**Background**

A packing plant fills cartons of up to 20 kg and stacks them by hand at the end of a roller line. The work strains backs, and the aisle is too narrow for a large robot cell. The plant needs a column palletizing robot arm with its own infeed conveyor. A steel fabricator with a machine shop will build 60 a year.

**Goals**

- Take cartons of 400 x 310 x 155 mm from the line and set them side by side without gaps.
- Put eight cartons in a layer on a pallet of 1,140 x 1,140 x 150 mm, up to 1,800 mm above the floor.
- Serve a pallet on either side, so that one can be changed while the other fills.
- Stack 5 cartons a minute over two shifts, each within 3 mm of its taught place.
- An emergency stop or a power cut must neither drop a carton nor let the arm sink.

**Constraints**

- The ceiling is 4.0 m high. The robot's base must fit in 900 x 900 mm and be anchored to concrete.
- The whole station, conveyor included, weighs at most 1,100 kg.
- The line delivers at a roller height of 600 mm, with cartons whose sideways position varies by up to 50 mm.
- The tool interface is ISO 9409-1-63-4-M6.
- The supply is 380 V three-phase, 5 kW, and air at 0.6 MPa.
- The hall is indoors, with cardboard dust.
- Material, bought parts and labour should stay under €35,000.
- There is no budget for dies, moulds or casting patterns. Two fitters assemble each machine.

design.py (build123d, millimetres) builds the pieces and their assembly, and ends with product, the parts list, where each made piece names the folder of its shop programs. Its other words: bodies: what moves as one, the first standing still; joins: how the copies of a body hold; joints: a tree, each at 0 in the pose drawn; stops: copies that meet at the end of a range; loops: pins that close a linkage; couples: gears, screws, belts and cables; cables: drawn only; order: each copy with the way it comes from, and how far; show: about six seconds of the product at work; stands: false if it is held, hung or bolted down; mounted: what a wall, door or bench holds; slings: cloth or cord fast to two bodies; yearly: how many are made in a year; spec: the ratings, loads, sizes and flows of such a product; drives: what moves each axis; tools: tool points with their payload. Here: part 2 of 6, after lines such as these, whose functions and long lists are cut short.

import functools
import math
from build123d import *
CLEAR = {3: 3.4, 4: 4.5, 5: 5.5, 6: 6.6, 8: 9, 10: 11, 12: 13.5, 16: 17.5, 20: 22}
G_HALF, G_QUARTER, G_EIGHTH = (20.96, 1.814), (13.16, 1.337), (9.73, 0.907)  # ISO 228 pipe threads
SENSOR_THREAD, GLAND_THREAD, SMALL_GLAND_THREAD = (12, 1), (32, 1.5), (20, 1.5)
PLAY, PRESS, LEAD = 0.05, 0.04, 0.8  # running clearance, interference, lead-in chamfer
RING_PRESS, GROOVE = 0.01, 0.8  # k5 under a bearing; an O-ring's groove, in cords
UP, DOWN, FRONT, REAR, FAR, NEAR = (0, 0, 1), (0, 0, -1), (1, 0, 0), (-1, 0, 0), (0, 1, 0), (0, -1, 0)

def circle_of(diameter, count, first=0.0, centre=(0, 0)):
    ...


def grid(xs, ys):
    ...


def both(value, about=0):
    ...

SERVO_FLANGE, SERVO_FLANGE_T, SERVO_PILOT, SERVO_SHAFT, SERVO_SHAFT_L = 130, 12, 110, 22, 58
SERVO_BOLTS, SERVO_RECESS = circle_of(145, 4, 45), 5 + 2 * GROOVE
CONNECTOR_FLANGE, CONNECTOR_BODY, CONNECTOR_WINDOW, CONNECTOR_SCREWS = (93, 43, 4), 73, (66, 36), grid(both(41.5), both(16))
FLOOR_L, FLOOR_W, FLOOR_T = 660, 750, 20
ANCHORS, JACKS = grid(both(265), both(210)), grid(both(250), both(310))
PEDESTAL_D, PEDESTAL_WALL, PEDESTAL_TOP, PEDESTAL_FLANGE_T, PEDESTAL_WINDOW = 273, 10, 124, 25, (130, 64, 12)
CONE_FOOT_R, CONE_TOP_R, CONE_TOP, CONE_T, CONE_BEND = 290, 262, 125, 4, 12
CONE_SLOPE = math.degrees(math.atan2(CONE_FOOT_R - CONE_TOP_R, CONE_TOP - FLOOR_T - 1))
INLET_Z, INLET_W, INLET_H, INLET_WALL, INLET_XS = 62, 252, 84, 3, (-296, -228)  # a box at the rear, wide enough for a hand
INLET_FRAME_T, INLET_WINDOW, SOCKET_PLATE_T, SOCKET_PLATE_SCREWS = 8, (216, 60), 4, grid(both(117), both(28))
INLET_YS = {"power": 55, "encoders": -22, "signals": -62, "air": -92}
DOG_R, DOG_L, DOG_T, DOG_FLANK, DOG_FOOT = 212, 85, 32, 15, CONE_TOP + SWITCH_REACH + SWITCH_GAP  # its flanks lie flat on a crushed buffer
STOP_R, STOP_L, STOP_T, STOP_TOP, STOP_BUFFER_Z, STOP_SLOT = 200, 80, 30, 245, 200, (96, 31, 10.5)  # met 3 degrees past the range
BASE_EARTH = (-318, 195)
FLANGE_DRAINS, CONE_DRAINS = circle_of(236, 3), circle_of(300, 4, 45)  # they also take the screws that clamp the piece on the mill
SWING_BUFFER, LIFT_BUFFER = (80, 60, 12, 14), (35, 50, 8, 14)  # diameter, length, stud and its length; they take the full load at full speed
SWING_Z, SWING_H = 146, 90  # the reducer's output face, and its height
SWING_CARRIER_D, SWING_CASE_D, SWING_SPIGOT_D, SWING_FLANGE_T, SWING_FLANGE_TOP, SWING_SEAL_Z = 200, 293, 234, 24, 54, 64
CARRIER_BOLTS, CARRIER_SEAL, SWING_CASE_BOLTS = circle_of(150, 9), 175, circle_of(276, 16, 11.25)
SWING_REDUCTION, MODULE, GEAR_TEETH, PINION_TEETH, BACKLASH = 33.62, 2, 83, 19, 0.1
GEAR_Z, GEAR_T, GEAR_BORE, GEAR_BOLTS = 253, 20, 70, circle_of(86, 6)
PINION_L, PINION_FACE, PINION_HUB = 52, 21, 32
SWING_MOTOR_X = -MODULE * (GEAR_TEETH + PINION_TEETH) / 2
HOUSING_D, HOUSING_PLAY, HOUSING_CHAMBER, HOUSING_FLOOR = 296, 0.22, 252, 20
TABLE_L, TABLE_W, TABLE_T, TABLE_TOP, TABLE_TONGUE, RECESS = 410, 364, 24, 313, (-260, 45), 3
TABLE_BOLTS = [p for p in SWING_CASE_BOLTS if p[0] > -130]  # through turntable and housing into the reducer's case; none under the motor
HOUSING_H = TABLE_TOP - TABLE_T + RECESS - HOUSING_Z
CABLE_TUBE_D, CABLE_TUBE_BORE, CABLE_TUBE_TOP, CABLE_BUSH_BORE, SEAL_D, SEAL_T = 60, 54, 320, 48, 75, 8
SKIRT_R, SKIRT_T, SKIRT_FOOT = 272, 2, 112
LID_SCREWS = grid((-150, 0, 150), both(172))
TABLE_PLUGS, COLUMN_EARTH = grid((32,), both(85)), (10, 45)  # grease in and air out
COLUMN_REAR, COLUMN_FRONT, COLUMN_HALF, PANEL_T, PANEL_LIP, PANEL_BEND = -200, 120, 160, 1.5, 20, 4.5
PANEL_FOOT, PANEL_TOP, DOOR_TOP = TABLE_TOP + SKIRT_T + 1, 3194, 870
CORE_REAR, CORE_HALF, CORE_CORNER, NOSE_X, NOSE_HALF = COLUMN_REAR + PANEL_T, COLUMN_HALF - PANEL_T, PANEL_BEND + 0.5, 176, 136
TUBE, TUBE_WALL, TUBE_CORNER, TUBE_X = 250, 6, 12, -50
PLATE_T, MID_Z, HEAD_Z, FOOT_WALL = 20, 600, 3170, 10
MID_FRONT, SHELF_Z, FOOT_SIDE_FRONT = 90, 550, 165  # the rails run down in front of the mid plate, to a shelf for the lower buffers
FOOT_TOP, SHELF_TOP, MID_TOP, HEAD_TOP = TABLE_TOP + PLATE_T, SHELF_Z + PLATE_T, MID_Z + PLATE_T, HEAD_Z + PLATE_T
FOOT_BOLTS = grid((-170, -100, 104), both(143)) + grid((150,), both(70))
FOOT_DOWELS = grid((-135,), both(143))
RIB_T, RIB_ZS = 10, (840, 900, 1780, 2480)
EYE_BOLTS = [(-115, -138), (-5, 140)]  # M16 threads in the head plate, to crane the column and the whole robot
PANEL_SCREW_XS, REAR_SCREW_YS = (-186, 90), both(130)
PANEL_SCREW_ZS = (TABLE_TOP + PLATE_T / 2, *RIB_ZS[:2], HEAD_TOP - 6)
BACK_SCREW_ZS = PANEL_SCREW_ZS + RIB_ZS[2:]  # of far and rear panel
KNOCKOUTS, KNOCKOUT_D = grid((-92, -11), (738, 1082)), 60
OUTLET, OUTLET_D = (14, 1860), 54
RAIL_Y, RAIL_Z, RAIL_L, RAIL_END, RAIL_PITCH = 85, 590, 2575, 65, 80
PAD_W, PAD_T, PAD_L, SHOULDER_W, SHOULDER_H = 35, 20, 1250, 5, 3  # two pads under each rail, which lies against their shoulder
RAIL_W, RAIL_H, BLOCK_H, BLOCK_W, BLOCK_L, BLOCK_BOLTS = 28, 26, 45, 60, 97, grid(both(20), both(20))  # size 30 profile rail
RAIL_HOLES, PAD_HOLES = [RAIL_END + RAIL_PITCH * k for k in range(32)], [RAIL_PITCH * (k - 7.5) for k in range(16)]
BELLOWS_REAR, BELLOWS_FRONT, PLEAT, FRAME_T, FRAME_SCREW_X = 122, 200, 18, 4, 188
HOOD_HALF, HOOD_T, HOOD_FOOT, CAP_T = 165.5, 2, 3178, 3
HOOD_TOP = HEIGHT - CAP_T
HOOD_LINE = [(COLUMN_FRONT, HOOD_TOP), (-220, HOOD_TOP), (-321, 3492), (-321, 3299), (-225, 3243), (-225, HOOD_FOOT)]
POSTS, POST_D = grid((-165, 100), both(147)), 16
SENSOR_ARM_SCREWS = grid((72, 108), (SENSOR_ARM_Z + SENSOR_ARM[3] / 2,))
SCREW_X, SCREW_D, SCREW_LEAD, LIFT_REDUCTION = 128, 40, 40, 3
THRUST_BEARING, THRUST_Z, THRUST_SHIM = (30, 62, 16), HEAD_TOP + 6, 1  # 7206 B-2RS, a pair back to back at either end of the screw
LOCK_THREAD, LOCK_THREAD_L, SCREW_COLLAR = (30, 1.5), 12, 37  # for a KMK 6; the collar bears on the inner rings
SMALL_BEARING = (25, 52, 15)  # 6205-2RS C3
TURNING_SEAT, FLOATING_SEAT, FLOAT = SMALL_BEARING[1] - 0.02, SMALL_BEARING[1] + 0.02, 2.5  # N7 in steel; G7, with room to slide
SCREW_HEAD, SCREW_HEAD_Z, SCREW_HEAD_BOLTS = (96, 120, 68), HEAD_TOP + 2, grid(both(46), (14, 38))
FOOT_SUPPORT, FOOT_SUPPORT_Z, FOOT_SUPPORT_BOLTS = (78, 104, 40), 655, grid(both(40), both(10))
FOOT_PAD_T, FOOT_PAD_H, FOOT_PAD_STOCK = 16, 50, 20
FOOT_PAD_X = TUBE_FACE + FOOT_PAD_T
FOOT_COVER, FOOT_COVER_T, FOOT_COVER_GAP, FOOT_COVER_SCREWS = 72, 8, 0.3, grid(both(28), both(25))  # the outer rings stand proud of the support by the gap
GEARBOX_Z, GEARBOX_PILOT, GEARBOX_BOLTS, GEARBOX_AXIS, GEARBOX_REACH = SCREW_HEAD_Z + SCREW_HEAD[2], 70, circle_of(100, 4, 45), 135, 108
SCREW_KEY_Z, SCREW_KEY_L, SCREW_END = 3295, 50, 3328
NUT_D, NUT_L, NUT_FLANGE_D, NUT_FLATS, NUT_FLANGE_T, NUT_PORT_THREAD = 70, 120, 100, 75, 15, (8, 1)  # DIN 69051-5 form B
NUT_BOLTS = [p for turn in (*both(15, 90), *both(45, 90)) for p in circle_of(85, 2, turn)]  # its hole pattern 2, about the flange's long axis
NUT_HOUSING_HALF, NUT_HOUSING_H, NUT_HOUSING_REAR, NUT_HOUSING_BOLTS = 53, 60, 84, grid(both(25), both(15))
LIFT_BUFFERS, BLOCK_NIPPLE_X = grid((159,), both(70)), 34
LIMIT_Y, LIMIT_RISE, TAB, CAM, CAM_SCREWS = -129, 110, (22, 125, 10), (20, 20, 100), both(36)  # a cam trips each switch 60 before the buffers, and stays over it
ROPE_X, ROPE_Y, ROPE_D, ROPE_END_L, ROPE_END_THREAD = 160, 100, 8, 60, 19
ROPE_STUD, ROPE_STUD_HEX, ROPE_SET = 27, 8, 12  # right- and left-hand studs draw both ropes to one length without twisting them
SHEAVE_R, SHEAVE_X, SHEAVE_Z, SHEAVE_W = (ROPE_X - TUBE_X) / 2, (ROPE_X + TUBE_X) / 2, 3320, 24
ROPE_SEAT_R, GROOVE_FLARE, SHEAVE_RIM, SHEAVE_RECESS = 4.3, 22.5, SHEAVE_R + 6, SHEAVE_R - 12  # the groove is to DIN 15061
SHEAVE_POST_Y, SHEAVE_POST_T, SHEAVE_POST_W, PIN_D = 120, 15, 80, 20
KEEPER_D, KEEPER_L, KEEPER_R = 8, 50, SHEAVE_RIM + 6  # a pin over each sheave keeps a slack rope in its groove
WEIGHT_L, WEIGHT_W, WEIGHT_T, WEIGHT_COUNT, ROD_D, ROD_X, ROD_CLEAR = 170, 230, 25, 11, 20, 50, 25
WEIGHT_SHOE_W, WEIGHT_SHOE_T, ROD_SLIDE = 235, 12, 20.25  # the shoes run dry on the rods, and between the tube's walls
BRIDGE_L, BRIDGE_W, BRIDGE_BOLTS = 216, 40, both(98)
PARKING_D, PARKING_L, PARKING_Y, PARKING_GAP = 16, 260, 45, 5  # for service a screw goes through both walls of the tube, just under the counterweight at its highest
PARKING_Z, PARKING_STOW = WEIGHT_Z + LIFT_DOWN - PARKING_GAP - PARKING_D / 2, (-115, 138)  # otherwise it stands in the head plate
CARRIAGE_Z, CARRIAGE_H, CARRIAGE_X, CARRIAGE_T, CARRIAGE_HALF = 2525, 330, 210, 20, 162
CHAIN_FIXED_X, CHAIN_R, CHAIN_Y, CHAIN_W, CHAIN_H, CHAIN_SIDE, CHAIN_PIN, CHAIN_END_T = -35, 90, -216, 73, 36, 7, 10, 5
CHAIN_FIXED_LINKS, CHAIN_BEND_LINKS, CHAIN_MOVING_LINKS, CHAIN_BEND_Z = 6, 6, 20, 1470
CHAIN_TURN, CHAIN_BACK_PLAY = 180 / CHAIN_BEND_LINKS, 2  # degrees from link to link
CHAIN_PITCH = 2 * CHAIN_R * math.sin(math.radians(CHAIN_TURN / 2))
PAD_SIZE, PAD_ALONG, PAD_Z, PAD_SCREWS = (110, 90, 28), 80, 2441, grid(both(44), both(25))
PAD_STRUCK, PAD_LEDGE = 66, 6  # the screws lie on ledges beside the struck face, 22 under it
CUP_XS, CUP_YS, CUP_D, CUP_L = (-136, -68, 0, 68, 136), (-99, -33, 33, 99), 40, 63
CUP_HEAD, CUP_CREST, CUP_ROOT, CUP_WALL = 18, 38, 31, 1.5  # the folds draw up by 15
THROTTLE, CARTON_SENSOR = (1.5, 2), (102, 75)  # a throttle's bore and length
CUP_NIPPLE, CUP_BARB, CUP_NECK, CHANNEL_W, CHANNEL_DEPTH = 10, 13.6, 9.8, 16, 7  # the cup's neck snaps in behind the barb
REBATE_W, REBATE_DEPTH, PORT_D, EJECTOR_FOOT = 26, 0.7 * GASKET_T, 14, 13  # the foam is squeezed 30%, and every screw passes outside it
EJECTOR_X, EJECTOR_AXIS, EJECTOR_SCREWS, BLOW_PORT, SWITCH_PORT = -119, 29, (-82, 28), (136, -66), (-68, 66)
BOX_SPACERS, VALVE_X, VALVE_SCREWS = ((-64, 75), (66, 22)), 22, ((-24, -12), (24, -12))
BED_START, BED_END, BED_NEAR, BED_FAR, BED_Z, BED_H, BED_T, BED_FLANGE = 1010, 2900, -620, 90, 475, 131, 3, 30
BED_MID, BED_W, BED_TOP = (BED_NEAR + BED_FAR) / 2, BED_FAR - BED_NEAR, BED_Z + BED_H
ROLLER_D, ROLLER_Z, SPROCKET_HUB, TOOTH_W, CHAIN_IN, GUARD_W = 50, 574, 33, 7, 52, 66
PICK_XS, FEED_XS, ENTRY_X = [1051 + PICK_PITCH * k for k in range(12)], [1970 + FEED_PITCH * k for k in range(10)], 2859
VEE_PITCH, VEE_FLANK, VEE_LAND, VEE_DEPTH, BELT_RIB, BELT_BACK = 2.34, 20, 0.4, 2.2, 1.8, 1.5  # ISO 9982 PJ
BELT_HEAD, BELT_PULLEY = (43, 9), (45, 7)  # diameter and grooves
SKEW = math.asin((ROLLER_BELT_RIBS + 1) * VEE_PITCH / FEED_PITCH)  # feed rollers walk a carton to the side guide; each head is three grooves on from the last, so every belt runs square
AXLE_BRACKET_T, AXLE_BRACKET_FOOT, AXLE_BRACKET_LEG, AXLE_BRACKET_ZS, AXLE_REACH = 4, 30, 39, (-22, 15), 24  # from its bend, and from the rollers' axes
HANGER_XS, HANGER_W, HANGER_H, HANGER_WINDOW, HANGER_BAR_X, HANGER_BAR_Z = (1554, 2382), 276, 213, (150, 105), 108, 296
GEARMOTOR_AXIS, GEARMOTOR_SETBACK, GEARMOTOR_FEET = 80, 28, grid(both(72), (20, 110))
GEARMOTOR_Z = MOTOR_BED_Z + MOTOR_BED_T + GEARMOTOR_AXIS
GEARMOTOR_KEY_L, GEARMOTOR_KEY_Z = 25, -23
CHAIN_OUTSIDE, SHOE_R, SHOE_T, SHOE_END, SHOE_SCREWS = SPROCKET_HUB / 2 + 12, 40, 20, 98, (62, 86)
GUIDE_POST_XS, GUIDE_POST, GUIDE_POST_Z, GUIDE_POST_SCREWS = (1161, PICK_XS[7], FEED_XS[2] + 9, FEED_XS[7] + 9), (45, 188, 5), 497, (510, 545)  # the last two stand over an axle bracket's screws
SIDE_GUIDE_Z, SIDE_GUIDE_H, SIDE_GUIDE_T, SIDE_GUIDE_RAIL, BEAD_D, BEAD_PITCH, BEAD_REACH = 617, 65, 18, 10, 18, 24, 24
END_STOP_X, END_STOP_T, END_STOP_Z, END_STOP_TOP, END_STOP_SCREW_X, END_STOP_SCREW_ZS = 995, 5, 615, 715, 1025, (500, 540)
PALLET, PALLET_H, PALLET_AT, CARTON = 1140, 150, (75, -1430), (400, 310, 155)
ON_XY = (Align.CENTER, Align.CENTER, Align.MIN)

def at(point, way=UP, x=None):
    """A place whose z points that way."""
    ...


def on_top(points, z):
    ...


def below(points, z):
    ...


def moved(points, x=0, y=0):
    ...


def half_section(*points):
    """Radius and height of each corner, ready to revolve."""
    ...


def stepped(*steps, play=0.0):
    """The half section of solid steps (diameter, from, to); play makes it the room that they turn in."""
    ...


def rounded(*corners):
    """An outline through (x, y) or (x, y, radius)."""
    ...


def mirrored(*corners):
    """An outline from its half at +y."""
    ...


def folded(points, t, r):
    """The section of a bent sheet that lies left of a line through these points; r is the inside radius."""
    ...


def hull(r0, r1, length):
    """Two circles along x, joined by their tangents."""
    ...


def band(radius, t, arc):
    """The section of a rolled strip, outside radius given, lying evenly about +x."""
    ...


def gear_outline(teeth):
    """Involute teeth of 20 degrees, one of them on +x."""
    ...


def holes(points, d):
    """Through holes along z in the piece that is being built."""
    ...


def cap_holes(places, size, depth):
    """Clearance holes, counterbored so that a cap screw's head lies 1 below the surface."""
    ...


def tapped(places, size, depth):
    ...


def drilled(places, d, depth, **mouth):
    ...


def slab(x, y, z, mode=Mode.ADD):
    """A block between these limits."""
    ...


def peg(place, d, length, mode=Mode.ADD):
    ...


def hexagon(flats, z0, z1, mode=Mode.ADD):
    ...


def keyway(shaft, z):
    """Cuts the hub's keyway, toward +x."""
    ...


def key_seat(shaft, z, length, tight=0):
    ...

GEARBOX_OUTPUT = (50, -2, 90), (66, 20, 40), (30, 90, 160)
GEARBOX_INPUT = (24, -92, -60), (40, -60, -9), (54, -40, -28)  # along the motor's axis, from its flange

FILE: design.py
def make_lift_gearbox_output():
    with BuildPart() as output:
        revolve(stepped(*GEARBOX_OUTPUT), Axis.Z)
        drilled(below([(0, 0)], -2), 25.02, 74)
        keyway(25, (-2, 72))
    return output.part


def make_lift_gearbox_input():
    with BuildPart() as pinion:
        revolve(stepped(*GEARBOX_INPUT), Axis.Z)
        drilled([at((0, 0, -9))], SERVO_SHAFT + 0.02, 50)
        keyway(SERVO_SHAFT, (-59, -9))
    return pinion.part


# ================= Ball screw, rails and counterweight fittings
PAIR_W = 2 * THRUST_BEARING[2]
FOOT_BEARING_TOP, THRUST_TOP = FOOT_SUPPORT_Z + FOOT_SUPPORT[2] / 2 + FOOT_COVER_GAP, THRUST_Z + PAIR_W
FOOT_BEARING_Z = FOOT_BEARING_TOP - PAIR_W
SCREW_FOOT = FOOT_BEARING_Z - LOCK_THREAD_L


def make_ball_screw():
    steps = [(LOCK_THREAD[0], SCREW_FOOT, FOOT_BEARING_Z), (THRUST_BEARING[0] + RING_PRESS, FOOT_BEARING_Z, FOOT_BEARING_TOP), (SCREW_COLLAR, FOOT_BEARING_TOP, FOOT_BEARING_TOP + 12),
             (SCREW_D, FOOT_BEARING_TOP + 12, HEAD_Z - 10), (SCREW_COLLAR, HEAD_Z - 10, THRUST_Z),
             (THRUST_BEARING[0] + RING_PRESS, THRUST_Z, THRUST_TOP), (LOCK_THREAD[0], THRUST_TOP, THRUST_TOP + LOCK_THREAD_L), (25, THRUST_TOP + LOCK_THREAD_L, SCREW_END)]
    with BuildPart() as screw:
        revolve(stepped(*[(d, z0 - SCREW_FOOT, z1 - SCREW_FOOT) for d, z0, z1 in steps]), Axis.Z)
        key_seat(25, SCREW_KEY_Z - SCREW_FOOT, SCREW_KEY_L, PRESS)  # P9
    return screw.part


NUT_PORT = at((0, NUT_FLANGE_D / 2, -NUT_FLANGE_T / 2), FAR)  # a grease gun reaches it through the far cheek's notch


def make_ball_nut():
    with BuildPart() as nut:
        peg(at((0, 0, 0), DOWN), NUT_FLANGE_D, NUT_FLANGE_T)
        slab(both(NUT_FLATS / 2), both(NUT_FLANGE_D), (-NUT_FLANGE_T, 0), Mode.INTERSECT)
        Cylinder((NUT_D - PLAY) / 2, NUT_L - NUT_FLANGE_T, align=ON_XY)
        Hole(SCREW_D / 2 + PLAY)
        holes(NUT_BOLTS, CLEAR[8])
        drilled([NUT_PORT], NUT_PORT_THREAD[0], 10)
    return nut.part


def rail_section(play=0.0):
    w, waist = RAIL_W / 2 + play, 9 + play
    return mirrored((0, w), (8, w), (12, waist), (15, waist), (19, w), (RAIL_H - 2 + play, w), (RAIL_H + play, w - 2))


def make_rail():
    with BuildPart() as rail:
        extrude(rail_section(), RAIL_L)
        drilled([at((RAIL_H, 0, z), FRONT) for z in RAIL_HOLES], CLEAR[8], RAIL_H, counterbore=(14, 12))
    return rail.part


BLOCK_PORTS = [at((BLOCK_NIPPLE_X, 0, way[2] * BLOCK_L / 2), way) for way in (DOWN, UP)]


def make_rail_block():
    """Either end has a grease port."""
    with BuildPart() as block:
        slab((6, BLOCK_H), both(BLOCK_W / 2), both(35))
        slab((6, BLOCK_H - 1), both(BLOCK_W / 2 - 1), both(BLOCK_L / 2))
        extrude(rail_section(0.03), BLOCK_L, both=True, mode=Mode.SUBTRACT)
        drilled([at((BLOCK_H, y, z), FRONT) for y, z in BLOCK_BOLTS], 8, 12)
        drilled(BLOCK_PORTS, 6, 8)
    return block.part


def make_rope_end():
    """A swaged terminal with an M10 inside thread."""
    with BuildPart() as end:
        peg(at((0, 0, 0)), 14, ROPE_END_L)
        hexagon(17, 0, 20)
        drilled(below([(0, 0)], 0), 10, ROPE_END_THREAD)
    return end.part


def make_rope_stud():
    """M10, right-hand below its hexagon and left-hand above."""
    with BuildPart() as stud:
        hexagon(17, 0, ROPE_STUD_HEX)
        peg(at((0, 0, 0), DOWN), 10, ROPE_STUD)
        peg(at((0, 0, ROPE_STUD_HEX)), 10, ROPE_STUD)
    return stud.part


# ================= Bellows and cable chain
def make_bellows(*runs):
    """Runs of (pleats, height) from the foot up."""
    folds, z = [(0, 0)], 0
    for pleats, height in runs:
        folds += [(PLEAT * (k % 2), z + height * k / (2 * pleats)) for k in range(1, 2 * pleats + 1)]
        z += height
    with BuildPart() as bellows:
        with BuildSketch(Plane.YZ.offset(BELLOWS_REAR)):
            Polygon(*[(a + 2 - COLUMN_HALF, z) for a, z in folds], *[(a - COLUMN_HALF, z) for a, z in folds[::-1]], align=None)
        with BuildLine() as path:
            Polyline((BELLOWS_REAR, -COLUMN_HALF), (BELLOWS_FRONT, -COLUMN_HALF), (BELLOWS_FRONT, COLUMN_HALF), (BELLOWS_REAR, COLUMN_HALF))
        sweep(path=path.line, transition=Transition.RIGHT)
    return bellows.part


CHAIN_PINS = moved(
    [(-CHAIN_R, CHAIN_PITCH * k) for k in range(CHAIN_FIXED_LINKS + 1, 0, -1)]
    + circle_of(2 * CHAIN_R, 2 * CHAIN_BEND_LINKS, 180)[: CHAIN_BEND_LINKS + 1]
    + [(CHAIN_R, CHAIN_PITCH * k) for k in range(1, CHAIN_MOVING_LINKS + 2)],
    CHAIN_FIXED_X + CHAIN_R, CHAIN_BEND_Z,
)  # x and z, from the tip of the fixed end to the tip of the moving one
CHAIN_SCREW_YS, CHAIN_END_FACE = both(16), CHAIN_H / 2 + CHAIN_END_T


def make_chain_link(eyes=True, pins=True):
    """It runs along x from its eyes to its pins, and bends toward +y. An end piece lacks one or the other, and has a foot to be screwed by."""
    outer, inner = CHAIN_W / 2, CHAIN_W / 2 - CHAIN_SIDE
    lap, bent = (outer + inner) / 2, Vector(CHAIN_PITCH / 2, 0).rotate(Axis.Z, CHAIN_TURN)
    with BuildPart() as link:
        with BuildSketch(Plane.XY.offset(inner)):
            SlotCenterPoint((CHAIN_PITCH / 2, 0), (CHAIN_PITCH, 0), CHAIN_H)
        extrude(amount=CHAIN_SIDE)
        if eyes:
            with BuildSketch(Plane.XY.offset(lap + 0.1)):
                SlotCenterPoint((-bent.X, bent.Y), (0, 0), CHAIN_H + 0.6)
            extrude(amount=-CHAIN_SIDE, mode=Mode.SUBTRACT)
            holes([(0, 0)], CHAIN_PIN + 0.2)
        if pins:
            with BuildSketch(Plane.XY.offset(lap - 0.1)):
                SlotCenterPoint((CHAIN_PITCH + bent.X, bent.Y), (CHAIN_PITCH, 0), CHAIN_H + 0.6)
            extrude(amount=CHAIN_SIDE, mode=Mode.SUBTRACT)
            peg(Pos(CHAIN_PITCH, 0, inner), CHAIN_PIN, CHAIN_SIDE + 1)
        mirror(about=Plane.XY)
        with Locations(*grid((CHAIN_PITCH / 2,), both(CHAIN_H / 2 - 2.5))):
            Box(10, 5, CHAIN_W - 2)
        if not (eyes and pins):
            slab(both(8, CHAIN_PITCH / 2), (-CHAIN_END_FACE, -CHAIN_H / 2), both(inner - 1))
            slab(both(5, CHAIN_PITCH / 2), (-CHAIN_END_FACE, -CHAIN_H / 2), both(outer - 1))
            drilled(CHAIN_END_HOLES, 5, CHAIN_END_T + 5)
    return link.part


CHAIN_END_HOLES = [at((CHAIN_PITCH / 2, -CHAIN_END_FACE, z), NEAR) for z in CHAIN_SCREW_YS]


def make_elbow_pad():
    length, width, t = PAD_SIZE
    with BuildPart() as pad:
        for side, high in ((length, PAD_LEDGE), (PAD_STRUCK, t)):
            with BuildSketch():
                RectangleRounded(side, width, 4)
            extrude(amount=high)
        holes(PAD_SCREWS, CLEAR[6])
    return pad.part


# ================= Vacuum parts
def make_suction_cup():
    """Two and a half folds of silicone on a stem; the stem's shoulder is z = 0."""
    folds = [(CUP_HEAD, -24), (CUP_CREST, -31), (CUP_ROOT, -37), (CUP_CREST, -44), (CUP_ROOT, -50), (CUP_CREST, -56), (CUP_D, -CUP_L)]
    outside, inside = [(d / 2, z) for d, z in folds], [(d / 2 - CUP_WALL, z) for d, z in folds[::-1]]
    with BuildPart() as cup:
        revolve(half_section((CUP_NECK / 2, -18), (CUP_HEAD / 2, -18), *outside, *inside, (CUP_NECK / 2, -24)), Axis.Z)
    return cup.part


def make_cup_stem():
    with BuildPart() as stem:
        revolve(stepped((G_QUARTER[0], 0, 8), (14, -18, -6), (CUP_NIPPLE, -24, -18)), Axis.Z)
        revolve(half_section((0, -24), (CUP_BARB / 2, -24), (CUP_BARB / 2, -25), (CUP_NECK / 2 - 0.5, -29), (0, -29)), Axis.Z)
        hexagon(17, -6, 0)
        drilled([at((0, 0, 8))], 5, 37 - THROTTLE[1])
        Hole(THROTTLE[0] / 2)
    return stem.part


EJECTOR_INLET, EJECTOR_EXHAUST, EJECTOR_SEAL = at((0, -77, EJECTOR_AXIS), NEAR), at((0, 20, EJECTOR_AXIS), FAR), 17


def make_ejector():
    r = EJECTOR_SEAL / 2
    with BuildPart() as ejector:
        slab(both(17), (-90, 36), (0, EJECTOR_FOOT))
        slab(both(17), (-72, 20), (EJECTOR_FOOT, 43))
        slab(both(14), (-72, -10), (43, 50))
        peg(EJECTOR_INLET * Pos(0, 0, -5), 15, 5)
        holes(grid((0,), EJECTOR_SCREWS), CLEAR[4])
        drilled(below([(0, 0)], 0), PORT_D, EJECTOR_AXIS)
        revolve(half_section((r, 0), (r + 2.7, 0), (r + 2.7, 2 * GROOVE), (r, 2 * GROOVE)), Axis.Z, mode=Mode.SUBTRACT)
        drilled([EJECTOR_INLET], 8, 90)
        drilled([EJECTOR_EXHAUST], 16, 30, counterbore=(G_HALF[0], 12))
    return ejector.part


def make_silencer():
    with BuildPart() as silencer:
        revolve(stepped((G_HALF[0], -11, 0), (22, 0, 17), (26, 17, 102)), Axis.Z)
        chamfer(silencer.edges().sort_by(Axis.Z)[-1], 3)
        drilled([at((0, 0, -11), DOWN)], 16, 105)
    return silencer.part


def make_vacuum_switch():
    with BuildPart() as switch:
        peg(at((0, 0, 0), DOWN), G_EIGHTH[0], 7)
        hexagon(14, 0, 24)
        slab(both(15), both(13), (24, 54))
    return switch.part


PUSH_FITTING_L = 18


def make_push_fitting(thread, tube, flats):
    with BuildPart() as fitting:
        revolve(stepped((thread[0], -7, 0), (tube + 6, 5, PUSH_FITTING_L)), Axis.Z)
        hexagon(flats, 0, 5)
        Hole(tube / 2)
    return fitting.part


def make_valve_block():
    with BuildPart() as valves:
        slab(both(32), both(20), (0, 16))
        for x in both(9):
            slab(both(8, x), both(20), (16, 44))
        holes(VALVE_SCREWS, 4)
    return valves.part


def make_spacer(d, length, flats):
    with BuildPart() as spacer:
        hexagon(flats, 0, length)
        Hole(d / 2)
    return spacer.part


# ================= Conveyor parts and the work
AXLE_L = BED_W - 2 * BED_T
SPROCKET_Z = CHAIN_IN - BED_T
BELT_HEAD_Z = SPROCKET_Z - 3
AXLE_INSET = AXLE_REACH * math.tan(SKEW) + AXLE_BRACKET_T
SQUARE_ENDS = (0, AXLE_L)
SKEWED_ENDS = (SPROCKET_Z - SPROCKET_Z / math.cos(SKEW) + AXLE_INSET, SPROCKET_Z + (AXLE_L - SPROCKET_Z) / math.cos(SKEW) - AXLE_INSET)


def axle_steps(ends):
    return (15, *ends), (24, 72, 82), (24, AXLE_L - 50, AXLE_L - 40)


def axle_ends(ends):
    return [at((0, 0, ends[0]), DOWN), at((0, 0, ends[1]))]


def sprocket_teeth():
    root, tip = SPROCKET_HUB / 2 + 1.5, SPROCKET_HUB / 2 + 8.5
    rows = zip(circle_of(2 * root, 11, -11), circle_of(2 * tip, 11, -2), circle_of(2 * tip, 11, 2), circle_of(2 * root, 11, 11))
    return rounded(*[p for tooth in rows for p in tooth])


def make_roller_axle(ends):
    with BuildPart() as axle:
        revolve(stepped(*axle_steps(ends)), Axis.Z)
        drilled(axle_ends(ends), 8, 16)
    return axle.part


def vees(d, count, depth):
    """Radius and height of the corners of so many grooves or ribs, evenly about z = 0."""
    mouth = (VEE_PITCH - VEE_LAND) / 2
    tip = mouth - depth * math.tan(math.radians(VEE_FLANK))
    corners = (d / 2, -mouth), (d / 2 - depth, -tip), (d / 2 - depth, tip), (d / 2, mouth)
    return [(r, z + VEE_PITCH * (k - (count - 1) / 2)) for k in range(count) for r, z in corners]


def grooved(d, grooves):
    """The half section of a wheel for ribbed belts."""
    half = VEE_PITCH * (grooves + 1) / 2
    return half_section((0, -half), (d / 2, -half), *vees(d, grooves, VEE_DEPTH), (d / 2, half), (0, half))


def make_roller(head=None):
    """Its head is for a "chain" or for "belts"; without one it runs free."""
    with BuildPart() as roller:
        revolve(stepped((SPROCKET_HUB, SPROCKET_Z - 10, GUARD_W), (ROLLER_D, GUARD_W, AXLE_L - BED_FLANGE)), Axis.Z)
        if head == "chain":
            extrude(Pos(0, 0, SPROCKET_Z) * sprocket_teeth(), TOOTH_W / 2, both=True)
        if head == "belts":
            revolve(Pos(0, 0, BELT_HEAD_Z) * grooved(*BELT_HEAD), Axis.Z)
        revolve(stepped(*axle_steps(SQUARE_ENDS), (ROLLER_D - 3, 90, AXLE_L - 58), play=PLAY), Axis.Z, mode=Mode.SUBTRACT)
    return roller.part


SET_SCREW = at((-SPROCKET_HUB / 2, 0, 14.5), REAR)


def make_drive_wheel(head):
    """A gearmotor's sprocket for a "chain", or its pulley for "belts"."""
    with BuildPart() as wheel:
        peg(at((0, 0, -10)), SPROCKET_HUB, 30)
        if head == "chain":
            extrude(sprocket_teeth(), TOOTH_W / 2, both=True)
        else:
            revolve(grooved(*BELT_PULLEY), Axis.Z)
        Hole(10)
        keyway(20, (-10, 20))
        drilled([SET_SCREW], 5, SPROCKET_HUB / 2)
    return wheel.part


def make_belt(ribs, d0, d1, centres):
    """Round a wheel at the origin and another so far along x"""
    r, half = d0 / 2, ribs * VEE_PITCH / 2
    section = half_section((r + BELT_BACK, -half), (r, -half), *vees(d0, ribs, BELT_RIB), (r, half), (r + BELT_BACK, half))
    with BuildPart() as belt:
        sweep(Rot(0, 0, 180) * section, hull(r, d1 / 2, centres).wire())
    return belt.part


def chain_loop(r):
    """What lies within r of the sprockets' centres, rounded where the chain runs over the shoes."""
    xs, drop = [x - HANGER_XS[0] for x in PICK_XS], ROLLER_Z - GEARMOTOR_Z
    with BuildSketch() as loop:
        SlotCenterPoint(((xs[0] + xs[-1]) / 2, drop), (xs[-1], drop), 2 * r)
        SlotCenterPoint((0, drop / 2 - 1), (0, 0), 2 * r)
        fillet([loop.vertices().sort_by_distance((x, drop - r, 0))[0] for x in both(r)], SHOE_R + CHAIN_OUTSIDE - r)
    return loop.sketch


def make_roller_chain():
    """One loop over all sprockets of the pick zone and down round the motor's."""
    hub = SPROCKET_HUB / 2
    with BuildPart() as chain:
        for outside, inside, half, mode in ((CHAIN_OUTSIDE, hub, 8.5, Mode.ADD), (hub + 9.5, hub - 1, 4, Mode.SUBTRACT)):
            with BuildSketch():
                add(chain_loop(outside))
                add(chain_loop(inside), mode=Mode.SUBTRACT)
            extrude(amount=half, both=True, mode=mode)
    return chain.part


GEARMOTOR_SHAFT = (20, -38, 10), (60, 10, 30), (20, 30, 60)


def make_gearmotor():
    """Along z from its front face; its feet look toward +y."""
    with BuildPart() as motor:
        slab(both(55), (-60, GEARMOTOR_AXIS), (0, 130))
        fillet(motor.edges().filter_by(Axis.Z).group_by(Axis.Y)[0], 30)
        slab(both(85), (GEARMOTOR_AXIS - 12, GEARMOTOR_AXIS), (5, 125))
        revolve(stepped((126, 130, 270), (134, 270, 330)), Axis.Z)
        slab((55, 100), both(36), (160, 240))
        revolve(stepped(*GEARMOTOR_SHAFT, play=PLAY), Axis.Z, mode=Mode.SUBTRACT)
        drilled([at((x, GEARMOTOR_AXIS - 12, z), NEAR) for x, z in GEARMOTOR_FEET], CLEAR[8], 12)
    return motor.part


def make_gearmotor_shaft():
    with BuildPart() as shaft:
        revolve(stepped(*GEARMOTOR_SHAFT), Axis.Z)
        key_seat(20, GEARMOTOR_KEY_Z, GEARMOTOR_KEY_L)
    return shaft.part


GUIDE_START, GUIDE_END = END_STOP_X + 12, BED_END - 15
GUIDE_SCREW_ZS = (SIDE_GUIDE_RAIL / 2, SIDE_GUIDE_H - SIDE_GUIDE_RAIL / 2)
GUIDE_THREADS = [at((x, 0, z), FAR) for x, z in grid(GUIDE_POST_XS, GUIDE_SCREW_ZS)]


def make_side_guide():
    """The channel that holds the beads; its back is y = 0."""
    with BuildPart() as guide:
        slab((GUIDE_START, GUIDE_END), (-SIDE_GUIDE_T, 0), (0, SIDE_GUIDE_H))
        slab((GUIDE_START, GUIDE_END), (-SIDE_GUIDE_T, BEAD_D + 1 - BEAD_REACH), (SIDE_GUIDE_RAIL, SIDE_GUIDE_H - SIDE_GUIDE_RAIL), Mode.SUBTRACT)
        drilled(GUIDE_THREADS, 5, 10)
    return guide.part


def make_guide_beads():
    """Three staggered rows."""
    high, count = (SIDE_GUIDE_H - 2 * SIDE_GUIDE_RAIL) / 3, int((GUIDE_END - GUIDE_START) / BEAD_PITCH) - 1
    with BuildPart() as beads:
        with Locations(*[(GUIDE_START + BEAD_PITCH * (k + 0.8 + row % 2 / 2), BEAD_D / 2 - BEAD_REACH, SIDE_GUIDE_RAIL + row * high) for row in range(3) for k in range(count)]):
            Cylinder(BEAD_D / 2, high, align=ON_XY)
    return beads.part


def make_levelling_foot():
    with BuildPart() as foot:
        revolve(half_section((0, 0), (45, 0), (45, 10), (38, 20), (14, 30), (8, 32), (8, 130), (0, 130)), Axis.Z)
        hexagon(19, 34, 44)
    return foot.part


def make_photocell():
    with BuildPart() as cell:
        slab(both(16), both(6), (0, 16))
        peg(at((0, 6, 9), FAR), 9, 1)
        holes(grid(both(12), (0,)), CLEAR[3])
    return cell.part


def make_rod_clamp():
    with BuildPart() as clamp:
        slab(both(22), (-12, 24), (0, 24))
        drilled([at((22, 0, 14), FRONT)], 10, 44)
        slab(both(22), (0, 24), (13.5, 14.5), Mode.SUBTRACT)
        holes(grid(both(12), (15,)), CLEAR[6])
    return clamp.part


def make_junction_box():
    with BuildPart() as box:
        slab(both(60), both(40), (0, 55))
        fillet(box.edges().filter_by(Axis.Z), 6)
        slab(both(78), both(10), (0, 3))
        holes(grid(both(70), (0,)), CLEAR[5])
    return box.part


def make_pallet():
    half = PALLET / 2
    with BuildPart() as pallet:
        with BuildSketch():
            RectangleRounded(PALLET, PALLET, 40)
        extrude(amount=PALLET_H)
        for x in both(255):
            slab(both(175, x), both(half), (0, 112), Mode.SUBTRACT)
        for y in both(290):
            slab(both(half), both(135, y), (22, 106), Mode.SUBTRACT)
        with BuildSketch(Plane.XY.offset(PALLET_H)):
            with GridLocations(76, 135, 14, 8):
                Rectangle(46, 95)
        extrude(amount=-25, mode=Mode.SUBTRACT)
    return pallet.part


def make_carton():
    with BuildPart() as carton:
        Box(*CARTON, align=ON_XY)
        chamfer(carton.edges(), 3)
        slab(both(CARTON[0] / 2 - 5), both(CARTON[1] / 2 - 5), (5, CARTON[2] - 5), Mode.SUBTRACT)
        slab(both(CARTON[0] / 2 - 5), both(1), (CARTON[2] - 5, CARTON[2]), Mode.SUBTRACT)  # the gap between the flaps
    return carton.part


# ================= Base
def make_floor_plate():
    with BuildPart() as plate:
        with BuildSketch():
            RectangleRounded(FLOOR_L, FLOOR_W, 25)
            Circle(100, mode=Mode.SUBTRACT)
        extrude(amount=FLOOR_T)
        holes(ANCHORS, CLEAR[20])
        holes(JACKS, 16)
        tapped(on_top([BASE_EARTH], FLOOR_T), 6, 11)
    return plate.part

def make_pedestal_tube():
    with BuildPart() as tube:
        Cylinder(PEDESTAL_D / 2, PEDESTAL_TOP - FLOOR_T, align=ON_XY)
        Hole(PEDESTAL_D / 2 - PEDESTAL_WALL)
        with BuildSketch(Plane.YZ):
            with Locations((0, INLET_Z - FLOOR_T)):
                RectangleRounded(*PEDESTAL_WINDOW)
        extrude(amount=-PEDESTAL_D, mode=Mode.SUBTRACT)
    return tube.part


def make_pedestal_flange():
    t, rim, seat, bore = PEDESTAL_FLANGE_T, PEDESTAL_D / 2, SWING_CARRIER_D / 2, CABLE_TUBE_D / 2
    floor = t - RECESS
    with BuildPart() as flange:
        revolve(half_section((bore, 0), (rim - 2, 0), (rim, 2), (rim, t - 1), (rim - 1, t), (seat + LEAD, t), (seat, t - LEAD), (seat, floor), (bore + LEAD, floor), (bore, floor - LEAD)), Axis.Z)
        holes(CARRIER_BOLTS, 12)
        holes(FLANGE_DRAINS, CLEAR[8])
    return flange.part


CONE_LINE = [(PEDESTAL_D / 2 + 0.5, 0), (CONE_TOP_R, 0), (CONE_FOOT_R, CONE_TOP - FLOOR_T - CONE_T * math.sin(math.radians(CONE_SLOPE)))]
CONE_PLACE = at((0, 0, CONE_TOP), DOWN)
CONE_NOTCH = (INLET_W + 0.4, CONE_TOP - FLOOR_T - INLET_H - 0.2)  # its width, and where it ends


def make_pedestal_cone():
    """Upside down, as it is spun."""
    with BuildPart() as cone:
        revolve(Plane.XZ * folded(CONE_LINE, CONE_T, CONE_BEND), Axis.Z)
        slab((-FLOOR_L / 2, INLET_XS[1]), both(CONE_NOTCH[0] / 2), (CONE_NOTCH[1], CONE_TOP), Mode.SUBTRACT)
        with BuildSketch():
            with Locations((STOP_R, 0)):
                RectangleRounded(*STOP_SLOT)
        extrude(amount=CONE_T, mode=Mode.SUBTRACT)
        holes([(-DOG_R, 0)], SENSOR_THREAD[0])
        holes(CONE_DRAINS, CLEAR[6])
    return cone.part


def make_inlet_box():
    with BuildPart() as box:
        extrude(Plane.YZ.offset(INLET_XS[0]) * folded([(INLET_W / 2, 0), (INLET_W / 2, INLET_H), (-INLET_W / 2, INLET_H), (-INLET_W / 2, 0)], INLET_WALL, INLET_WALL), INLET_XS[1] - INLET_XS[0], dir=FRONT)
    return box.part


def make_inlet_frame():
    with BuildPart() as frame:
        with BuildSketch():
            RectangleRounded(INLET_W, INLET_H, 2 * INLET_WALL)
            RectangleRounded(*INLET_WINDOW, 6, mode=Mode.SUBTRACT)
        extrude(amount=INLET_FRAME_T)
        holes(SOCKET_PLATE_SCREWS, 5)
    return frame.part


def make_socket_plate():
    """It comes off with its sockets wired"""
    with BuildPart() as plate:
        with BuildSketch():
            RectangleRounded(INLET_W, INLET_H - 2, 2 * INLET_WALL)
            with Locations((INLET_YS["power"], 0)):
                Rectangle(*CONNECTOR_WINDOW, mode=Mode.SUBTRACT)
        extrude(amount=SOCKET_PLATE_T)
        holes(SOCKET_PLATE_SCREWS, CLEAR[5])
        holes(moved(CONNECTOR_SCREWS, INLET_YS["power"]), 4)
        holes([(INLET_YS["encoders"], 0)], GLAND_THREAD[0] + 0.5)
        holes([(INLET_YS[inlet], 0) for inlet in ("signals", "air")], SMALL_GLAND_THREAD[0] + 0.5)
    return plate.part


def make_stop_block():
    """It is welded to the floor plate before the cone goes over it"""
    with BuildPart() as block:
        Box(STOP_L, STOP_T, STOP_TOP - FLOOR_T, align=ON_XY)
        drilled([at((0, STOP_T / 2, STOP_BUFFER_Z - FLOOR_T), FAR)], SWING_BUFFER[2], STOP_T)
    return block.part


def make_cable_tube():
    r, bore, top, seat = CABLE_TUBE_D / 2, CABLE_TUBE_BORE / 2, CABLE_TUBE_TOP - PEDESTAL_TOP, SWING_Z - PEDESTAL_TOP
    shank = r - PLAY / 2
    with BuildPart() as tube:
        revolve(half_section((bore + LEAD, 0), (shank - LEAD, 0), (shank, LEAD), (shank, seat), (r + 3, seat), (r + 3, seat + 6), (r, seat + 6), (r, top - 3), (r - 1, top),
                             (bore + LEAD, top), (bore, top - LEAD), (bore, LEAD)), Axis.Z)
    return tube.part


# ================= Swing drive
def make_gear_housing():
    rim, room, seat, h = (HOUSING_D - HOUSING_PLAY) / 2, HOUSING_CHAMBER / 2, SWING_SPIGOT_D / 2, HOUSING_H
    with BuildPart() as housing:
        revolve(half_section((seat + 1, 0), (rim - 1, 0), (rim, 1), (rim, h - LEAD), (rim - LEAD, h), (room + 4, h), (room + 4, h - 2.4), (room, h - 2.4),
                             (room, HOUSING_FLOOR), (seat, HOUSING_FLOOR), (seat, 1)), Axis.Z)
        holes(TABLE_BOLTS, CLEAR[10])
    return housing.part


def make_centre_gear():
    with BuildPart() as gear:
        extrude(gear_outline(GEAR_TEETH), GEAR_T, dir=UP)
        drilled(below([(0, 0)], 0), GEAR_BORE, GEAR_T, countersink=GEAR_BORE + 2 * LEAD)
        holes(GEAR_BOLTS, CLEAR[6])
    return gear.part


def make_pinion():
    with BuildPart() as pinion:
        extrude(gear_outline(PINION_TEETH), PINION_FACE, dir=UP)
        peg(at((0, 0, PINION_FACE)), PINION_HUB, PINION_L - PINION_FACE)
        drilled([at((0, 0, PINION_L))], SERVO_SHAFT, PINION_L, countersink=SERVO_SHAFT + LEAD)
        keyway(SERVO_SHAFT, (0, PINION_L))
    return pinion.part


END_WASHER = (32, 4)


def make_end_washer():
    """Holds the pinion, the sheave pins and their bearings."""
    with BuildPart() as washer:
        Cylinder(END_WASHER[0] / 2, END_WASHER[1], align=ON_XY)
        Hole(CLEAR[6] / 2)
    return washer.part


FRAME_SCREWS = grid((FRAME_SCREW_X,), both(RAIL_Y))


def make_turntable():
    x, y = TABLE_L / 2, TABLE_W / 2
    with BuildPart() as table:
        extrude(mirrored((x, y - 25), (x - 25, y), (25 - x, y), (-x, y - 25), TABLE_TONGUE), TABLE_T)
        drilled(below([(0, 0)], 0), HOUSING_D, RECESS)
        drilled([at((0, 0, TABLE_T))], CABLE_TUBE_D + 2, TABLE_T, counterbore=(SEAL_D, SEAL_T))
        drilled([at((SWING_MOTOR_X, 0, TABLE_T))], 46, TABLE_T, counterbore=(SERVO_PILOT, SERVO_RECESS))
        cap_holes(on_top(TABLE_BOLTS, TABLE_T), 10, TABLE_T)
        holes(TABLE_PLUGS, G_EIGHTH[0])
        tapped(on_top([COLUMN_EARTH], TABLE_T), 6, 11)
        tapped(on_top(moved(SERVO_BOLTS, SWING_MOTOR_X), TABLE_T), 8, 15)
        holes(FOOT_BOLTS, 12)
        holes(FOOT_DOWELS, 10)
        tapped(on_top(LID_SCREWS, TABLE_T), 5, 12)
        tapped(on_top(FRAME_SCREWS, TABLE_T), 4, 12)
    return table.part


DOG_H = TABLE_TOP - TABLE_T - DOG_FOOT


def make_swing_dog():
    """A wedge, thicker toward -x."""
    flare = DOG_L / 2 * math.tan(math.radians(DOG_FLANK))
    with BuildPart() as dog:
        extrude(mirrored((DOG_L / 2, DOG_T / 2 - flare), (-DOG_L / 2, DOG_T / 2 + flare)), DOG_H)
    return dog.part


# ================= Skirt
def column_outline(grow=0.0, notch=False):
    """Foot and head plate: as wide as the panels allow, and narrower under the bellows."""
    x0, x1, x2, y0, y1 = CORE_REAR - grow, COLUMN_FRONT - 2 + grow, NOSE_X + grow, CORE_HALF + grow, NOSE_HALF + grow
    way = [(60, -y0), (60, -y1, 5), (-90, -y1, 5), (-90, -y0)] if notch else []
    return rounded((x0, y0, CORE_CORNER), (x1, y0, CORE_CORNER), (x1, y1, 3), (x2, y1), (x2, -y1), (x1, -y1, 3), (x1, -y0, CORE_CORNER), *way, (x0, -y0, CORE_CORNER))


def make_skirt_lid():
    """One half; the skirt comes off sideways with the column standing."""
    with BuildPart() as lid:
        Cylinder(SKIRT_R, SKIRT_T, align=ON_XY)
        slab(both(SKIRT_R), (-SKIRT_R, 0.25), (0, SKIRT_T), Mode.SUBTRACT)
        extrude(column_outline(1), SKIRT_T, mode=Mode.SUBTRACT)
        holes([p for p in LID_SCREWS + FRAME_SCREWS if p[1] > 0], CLEAR[5])
    return lid.part


SKIRT_ARC = 179.9


def make_skirt_half():
    with BuildPart() as half:
        extrude(band(SKIRT_R, SKIRT_T, SKIRT_ARC), TABLE_TOP - SKIRT_FOOT, dir=UP)
    return half.part


# ================= Column weldment
def panel_threads(z):
    """Where side and rear panels are screwed to the edge of a plate or rib."""
    return [at((x, side * CORE_HALF, z), (0, side, 0)) for x in PANEL_SCREW_XS for side in (-1, 1)] + [at((CORE_REAR, y, z), REAR) for y in REAR_SCREW_YS]


def make_foot_plate():
    with BuildPart() as plate:
        extrude(column_outline(), PLATE_T)
        extrude(mirrored((-176, 105, 15), (45, 105, 15)), PLATE_T, mode=Mode.SUBTRACT)
        holes(FOOT_BOLTS, CLEAR[12])
        holes(FOOT_DOWELS, 10)
        tapped(panel_threads(PLATE_T / 2), 5, 11)
    return plate.part


FOOT_H = MID_Z - FOOT_TOP


def make_foot_side():
    rear, step = TUBE_X - TUBE / 2, SHELF_Z - FOOT_TOP
    with BuildPart() as side:
        extrude(rounded((rear, 0), (FOOT_SIDE_FRONT, 0), (FOOT_SIDE_FRONT, step), (MID_FRONT, step), (MID_FRONT, FOOT_H), (rear, FOOT_H)), FOOT_WALL)
        extrude(rounded((-130, 50, 20), (50, 50, 20), (50, FOOT_H - 30, 20), (-130, FOOT_H - 30, 20)), FOOT_WALL, mode=Mode.SUBTRACT)
    return side.part


def make_foot_front():
    with BuildPart() as front:
        with BuildSketch():
            Rectangle(TUBE - 2 * FOOT_WALL, FOOT_H)
            RectangleRounded(150, FOOT_H - 110, 20, mode=Mode.SUBTRACT)
        extrude(amount=FOOT_WALL)
    return front.part


RODS = grid(both(ROD_X, TUBE_X), (0,))


def make_mid_plate():
    with BuildPart() as plate:
        extrude(mirrored((-188, NOSE_HALF - 1, 8), (MID_FRONT, NOSE_HALF - 1, 8)), PLATE_T)
        with BuildSketch():
            with Locations(*grid((TUBE_X,), both(65))):
                RectangleRounded(170, 70, 15)
        extrude(amount=PLATE_T, mode=Mode.SUBTRACT)
        holes(RODS, CLEAR[8])
        holes([(TUBE_X, 0)], LIFT_BUFFER[2])
    return plate.part


def make_buffer_shelf():
    with BuildPart() as shelf:
        extrude(mirrored((MID_FRONT, NOSE_HALF - 1, 8), (NOSE_X, NOSE_HALF - 1, 8)), PLATE_T)
        holes(LIFT_BUFFERS, LIFT_BUFFER[2])
    return shelf.part


def make_column_tube():
    with BuildPart() as tube:
        with BuildSketch():
            RectangleRounded(TUBE, TUBE, TUBE_CORNER)
            offset(amount=-TUBE_WALL, mode=Mode.SUBTRACT)
        extrude(amount=HEAD_Z - MID_TOP)
        drilled([at((TUBE / 2, PARKING_Y, PARKING_Z - MID_TOP), FRONT)], CLEAR[PARKING_D], TUBE_WALL)
        drilled([at((-TUBE / 2, PARKING_Y, PARKING_Z - MID_TOP), REAR)], PARKING_D, TUBE_WALL)
    return tube.part


def make_rail_pad():
    """About its middle; the shoulder is at +y."""
    edge = RAIL_W / 2 + SHOULDER_W
    with BuildPart() as pad:
        slab((0, PAD_T), (edge - PAD_W, edge), both(PAD_L / 2))
        slab((PAD_T, PAD_T + SHOULDER_H), (RAIL_W / 2, edge), both(PAD_L / 2))
        drilled([at((PAD_T, 0, z), FRONT) for z in PAD_HOLES], 8, PAD_T)
    return pad.part


def make_foot_pad():
    """This and the head pad are faced in one set-up with the rail pads, so that the screw runs parallel to the rails."""
    with BuildPart() as pad:
        slab((0, FOOT_PAD_T), both(FOOT_SUPPORT[1] / 2), both(FOOT_PAD_H / 2))
        drilled([at((FOOT_PAD_T, y, z), FRONT) for y, z in FOOT_SUPPORT_BOLTS], 10, FOOT_PAD_T)
    return pad.part


def make_head_pad():
    with BuildPart() as pad:
        slab((0, PAD_T), both(SCREW_HEAD[1] / 2), (0, GEARBOX_Z - HEAD_TOP - 10))
        drilled([at((PAD_T, y, z + SCREW_HEAD_Z - HEAD_TOP), FRONT) for y, z in SCREW_HEAD_BOLTS], 10, PAD_T)
    return pad.part


GUIDE_SCREW_XS = (-36, -16)


def make_column_rib():
    """Clasps the tube from behind; the two notches are the way of the cables."""
    rear, half, tip = TUBE_X - TUBE / 2, TUBE / 2, 104
    with BuildPart() as rib:
        extrude(rounded((CORE_REAR, CORE_HALF, CORE_CORNER), (tip, CORE_HALF), (tip, half), (rear, half, TUBE_CORNER), (rear, -half, TUBE_CORNER), (tip, -half), (tip, -CORE_HALF),
                        (68, -CORE_HALF), (68, -138, 5), (-6, -138, 5), (-6, -CORE_HALF), (-46, -CORE_HALF), (-46, -138, 5), (-100, -138, 5), (-100, -CORE_HALF), (CORE_REAR, -CORE_HALF, CORE_CORNER)), RIB_T)
        tapped(panel_threads(RIB_T / 2) + [at((x, -CORE_HALF, RIB_T / 2), NEAR) for x in GUIDE_SCREW_XS], 5, 11)
    return rib.part


SCREW_SLOT, THRUST_CLEAR, BRIDGE_HOLES = 42, 54, moved(grid(BRIDGE_BOLTS, (0,)), TUBE_X)


def make_head_plate():
    with BuildPart() as plate:
        extrude(column_outline(notch=True), PLATE_T)
        with BuildSketch():
            with Locations((TUBE_X, 0)):
                RectangleRounded(WEIGHT_L + 8, TUBE - 2 * TUBE_WALL, 8)
            with Locations((SCREW_X, 0)):
                Circle(THRUST_CLEAR / 2)
                Rectangle(60, SCREW_SLOT, align=(Align.MIN, Align.CENTER))
            with Locations(*grid((ROPE_X + 15,), both(ROPE_Y))):
                SlotCenterToCenter(30, 24)
        extrude(amount=PLATE_T, mode=Mode.SUBTRACT)
        holes(LIFT_BUFFERS + BRIDGE_HOLES, 8)
        holes(EYE_BOLTS, 16)
        holes([PARKING_STOW], PARKING_D)
        tapped(panel_threads(PANEL_SCREW_ZS[-1] - HEAD_Z), 5, 11)
    return plate.part


def make_sheave_post():
    half, high = SHEAVE_POST_W / 2, SHEAVE_Z - HEAD_TOP
    top = high + KEEPER_R + 12
    with BuildPart() as post:
        extrude(rounded((-half, 0), (half, 0), (half, high + 20, 40), (12, top, 8), (-12, top, 8), (-half, high + 20, 40)), SHEAVE_POST_T)
        holes([(0, high)], PIN_D)
        holes([(0, high + KEEPER_R)], KEEPER_D)
    return post.part


def make_switch_tab():
    width, high, t = TAB
    with BuildPart() as tab:
        extrude(rounded((-width / 2, 0), (width / 2, 0), (width / 2, high, 5), (-width / 2, high, 5)), t)
        holes([(0, LIMIT_RISE)], SENSOR_THREAD[0])
    return tab.part


POST_L = HOOD_TOP - HOOD_T - HEAD_TOP


def make_hood_post():
    with BuildPart() as post:
        Cylinder(POST_D / 2, POST_L, align=ON_XY)
        tapped([at((0, 0, POST_L))], 6, 16)
    return post.part


# ================= Lift drive and counterweight
def make_screw_head():
    length, width, high = SCREW_HEAD
    with BuildPart() as head:
        Box(length, width, high, align=ON_XY)
        drilled([at((0, 0, high))], THRUST_BEARING[1], GEARBOX_Z - THRUST_Z, counterbore=(GEARBOX_PILOT, 5))
        holes([(0, 0)], THRUST_CLEAR)
        cap_holes([at((length / 2, y, z), FRONT) for y, z in SCREW_HEAD_BOLTS], 10, length)
        tapped(on_top(GEARBOX_BOLTS, high), 6, 15)
    return head.part


def make_foot_support():
    """Holds the screw's foot as fast as its head, against whirling. Its screws are tightened with the carriage just above it, which centres it."""
    length, width, high = FOOT_SUPPORT
    rear = FOOT_PAD_X - SCREW_X
    with BuildPart() as support:
        slab((rear, rear + length), both(width / 2), both(high / 2))
        drilled([at((0, 0, high / 2))], THRUST_BEARING[1], PAIR_W - FOOT_COVER_GAP, countersink=THRUST_BEARING[1] + 2 * LEAD)
        holes([(0, 0)], THRUST_CLEAR)
        cap_holes([at((rear + length, y, z), FRONT) for y, z in FOOT_SUPPORT_BOLTS], 10, length)
        tapped(on_top(FOOT_COVER_SCREWS, high / 2), 6, 15)
    return support.part


def make_foot_bearing_cover():
    """Draws the outer rings down the last 0.1 onto the support's shoulder, which stretches the screw, and clamps them there."""
    with BuildPart() as cover:
        with BuildSketch():
            RectangleRounded(FOOT_COVER, FOOT_COVER, 5)
        extrude(amount=FOOT_COVER_T)
        Hole(THRUST_CLEAR / 2)
        holes(FOOT_COVER_SCREWS, CLEAR[6])
    return cover.part


def make_thrust_spacer():
    """The gearbox's pilot presses it on the outer rings, through shim rings that are picked for a nip of 0.05."""
    rim, bore, high = THRUST_BEARING[1] / 2 - PLAY, THRUST_CLEAR / 2, GEARBOX_Z - 4 - THRUST_SHIM - THRUST_TOP
    with BuildPart() as spacer:
        revolve(half_section((bore, 0), (rim - 0.5, 0), (rim, 0.5), (rim, high - 0.5), (rim - 0.5, high), (bore, high)), Axis.Z)
    return spacer.part


def make_nut_housing():
    front = CARRIAGE_X - SCREW_X
    with BuildPart() as housing:
        slab((NUT_HOUSING_REAR - SCREW_X, front), both(NUT_HOUSING_HALF), (0, NUT_HOUSING_H))
        Hole(NUT_D / 2)
        tapped(below(NUT_BOLTS, 0), 8, 18)
        tapped([at((front, y, NUT_HOUSING_H / 2 + z), FRONT) for y, z in NUT_HOUSING_BOLTS], 10, 22)
    return housing.part


SHEAVE_GAP = (SHEAVE_W - SMALL_BEARING[2]) / 2
RETAINER_D, RETAINER_T, RETAINER_SCREWS = 78, 3, circle_of(66, 3, 30)


def make_sheave():
    """The bearing goes in from z = 0."""
    seat, rim, lip, recess = TURNING_SEAT / 2, SHEAVE_RIM, SHEAVE_W - SHEAVE_GAP, SHEAVE_RECESS
    flare, middle = math.radians(GROOVE_FLARE), SHEAVE_W / 2
    apex = SHEAVE_R - ROPE_D / 2 + ROPE_SEAT_R - ROPE_SEAT_R / math.sin(flare)
    with BuildPart() as sheave:
        revolve(half_section((recess, 0), (rim - 1, 0), (rim, 1), (rim, SHEAVE_W - 1), (rim - 1, SHEAVE_W),
                             (23, SHEAVE_W), (23, lip), (seat, lip), (seat, SHEAVE_GAP + LEAD), (seat + LEAD, SHEAVE_GAP), (recess, SHEAVE_GAP)), Axis.Z)
        revolve(Plane.XZ * rounded((apex, middle, ROPE_SEAT_R), *[(rim + 1, z) for z in both((rim + 1 - apex) * math.tan(flare), middle)]), Axis.Z, mode=Mode.SUBTRACT)
        tapped(below(RETAINER_SCREWS, SHEAVE_GAP), 4, 13)
    return sheave.part


def make_sheave_retainer():
    with BuildPart() as ring:
        Cylinder(RETAINER_D / 2, RETAINER_T, align=ON_XY)
        Hole(23)
        holes(RETAINER_SCREWS, CLEAR[4])
    return ring.part


def bearing_pin(length, collar, shank_fit, seat_fit):
    """A shank of that length, a collar, and the seat of a 6205; the collar starts at z = 0."""
    shank, seat, top = (PIN_D + shank_fit) / 2, (SMALL_BEARING[0] + seat_fit) / 2, collar + SMALL_BEARING[2] - 0.3
    return half_section((0, -length), (shank - LEAD, -length), (shank, LEAD - length), (shank, 0), (15.5, 0), (15.5, collar), (seat, collar), (seat, top - LEAD), (seat - LEAD, top), (0, top))


SHEAVE_COLLAR = SHEAVE_POST_Y - ROPE_Y - SMALL_BEARING[2] / 2


def make_sheave_pin():
    with BuildPart() as pin:
        revolve(bearing_pin(SHEAVE_POST_T - 0.3, SHEAVE_COLLAR, -PLAY, 0), Axis.Z)
        tapped([at((0, 0, SHEAVE_COLLAR + SMALL_BEARING[2] - 0.3)), at((0, 0, 0.3 - SHEAVE_POST_T), DOWN)], 6, 14)
    return pin.part


def make_weight_plate(width=WEIGHT_W, t=WEIGHT_T, bore=ROD_CLEAR):
    with BuildPart() as plate:
        with BuildSketch():
            RectangleRounded(WEIGHT_L, width, 10)
        extrude(amount=t)
        holes(grid(both(ROD_X), (0,)), bore)
        holes(grid((0,), both(ROPE_Y)), CLEAR[10])
    return plate.part


def make_weight_shoe():
    return make_weight_plate(WEIGHT_SHOE_W, WEIGHT_SHOE_T, ROD_SLIDE)


ROD_L = HEAD_TOP + PLATE_T - MID_TOP


def make_guide_rod():
    """Only its foot is screwed down."""
    with BuildPart() as rod:
        Cylinder(ROD_D / 2, ROD_L, align=ON_XY)
        tapped([at((0, 0, 0), DOWN)], 8, 18)
    return rod.part


def make_rod_bridge():
    """The rods' upper ends slide in it, whatever length the column has after welding."""
    with BuildPart() as bridge:
        Box(BRIDGE_L, BRIDGE_W, PLATE_T, align=ON_XY)
        holes(grid(BRIDGE_BOLTS, (0,)), CLEAR[8])
        drilled(below(grid(both(ROD_X), (0,)), 0), ROD_SLIDE, PLATE_T, countersink=ROD_CLEAR)
        holes([(0, 0)], LIFT_BUFFER[2])
    return bridge.part


# ================= Covers of the column
KNOCKOUT_SLIT, KNOCKOUT_ARC = 1.5, 70


def make_side_panel(way):
    """The near or the far one, from its foot up; its face is y = 0, and both long edges are folded in."""
    lip = -way[1] * PANEL_LIP
    line = [(COLUMN_REAR, lip), (COLUMN_REAR, 0), (COLUMN_FRONT, 0), (COLUMN_FRONT, lip)]

    def on_face(points):
        return [at((x, 0, z - PANEL_FOOT), way) for x, z in points]

    with BuildPart() as panel:
        extrude(folded(line[:: -way[1]], PANEL_T, PANEL_BEND), PANEL_TOP - PANEL_FOOT, dir=UP)
        drilled(on_face(grid(PANEL_SCREW_XS, PANEL_SCREW_ZS if way == NEAR else BACK_SCREW_ZS)), CLEAR[5], PANEL_T)
        if way == NEAR:
            drilled(on_face([OUTLET]), OUTLET_D, PANEL_T)
            drilled(on_face(grid(GUIDE_SCREW_XS, (RIB_ZS[2],))), CLEAR[5], PANEL_T)
            slit = band(KNOCKOUT_D / 2, KNOCKOUT_SLIT, KNOCKOUT_ARC)
            with BuildSketch(Plane.XZ):
                with Locations(*moved(KNOCKOUTS, 0, -PANEL_FOOT)), PolarLocations(0, 4):
                    add(slit)
            extrude(amount=-PANEL_T, mode=Mode.SUBTRACT)
    return panel.part


def make_rear_panel(foot, top):
    with BuildPart() as panel:
        slab(both(COLUMN_HALF - PANEL_LIP - 0.5), (foot, top), (0, PANEL_T))
        holes(grid(REAR_SCREW_YS, [z for z in BACK_SCREW_ZS if foot < z < top]), CLEAR[5])
        if top < HEAD_Z:
            with BuildSketch():
                with Locations((0, 500)), GridLocations(110, 20, 2, 9):
                    SlotOverall(90, 6)
            extrude(amount=PANEL_T, mode=Mode.SUBTRACT)
    return panel.part


def make_hood_side(far):
    with BuildPart() as side:
        extrude(rounded(HOOD_LINE[0], *[(*p, 4) for p in HOOD_LINE[1:-1]], HOOD_LINE[-1], (COLUMN_FRONT, HOOD_FOOT)), HOOD_T)
        if far:
            holes(SENSOR_ARM_SCREWS, CLEAR[4])
    return side.part
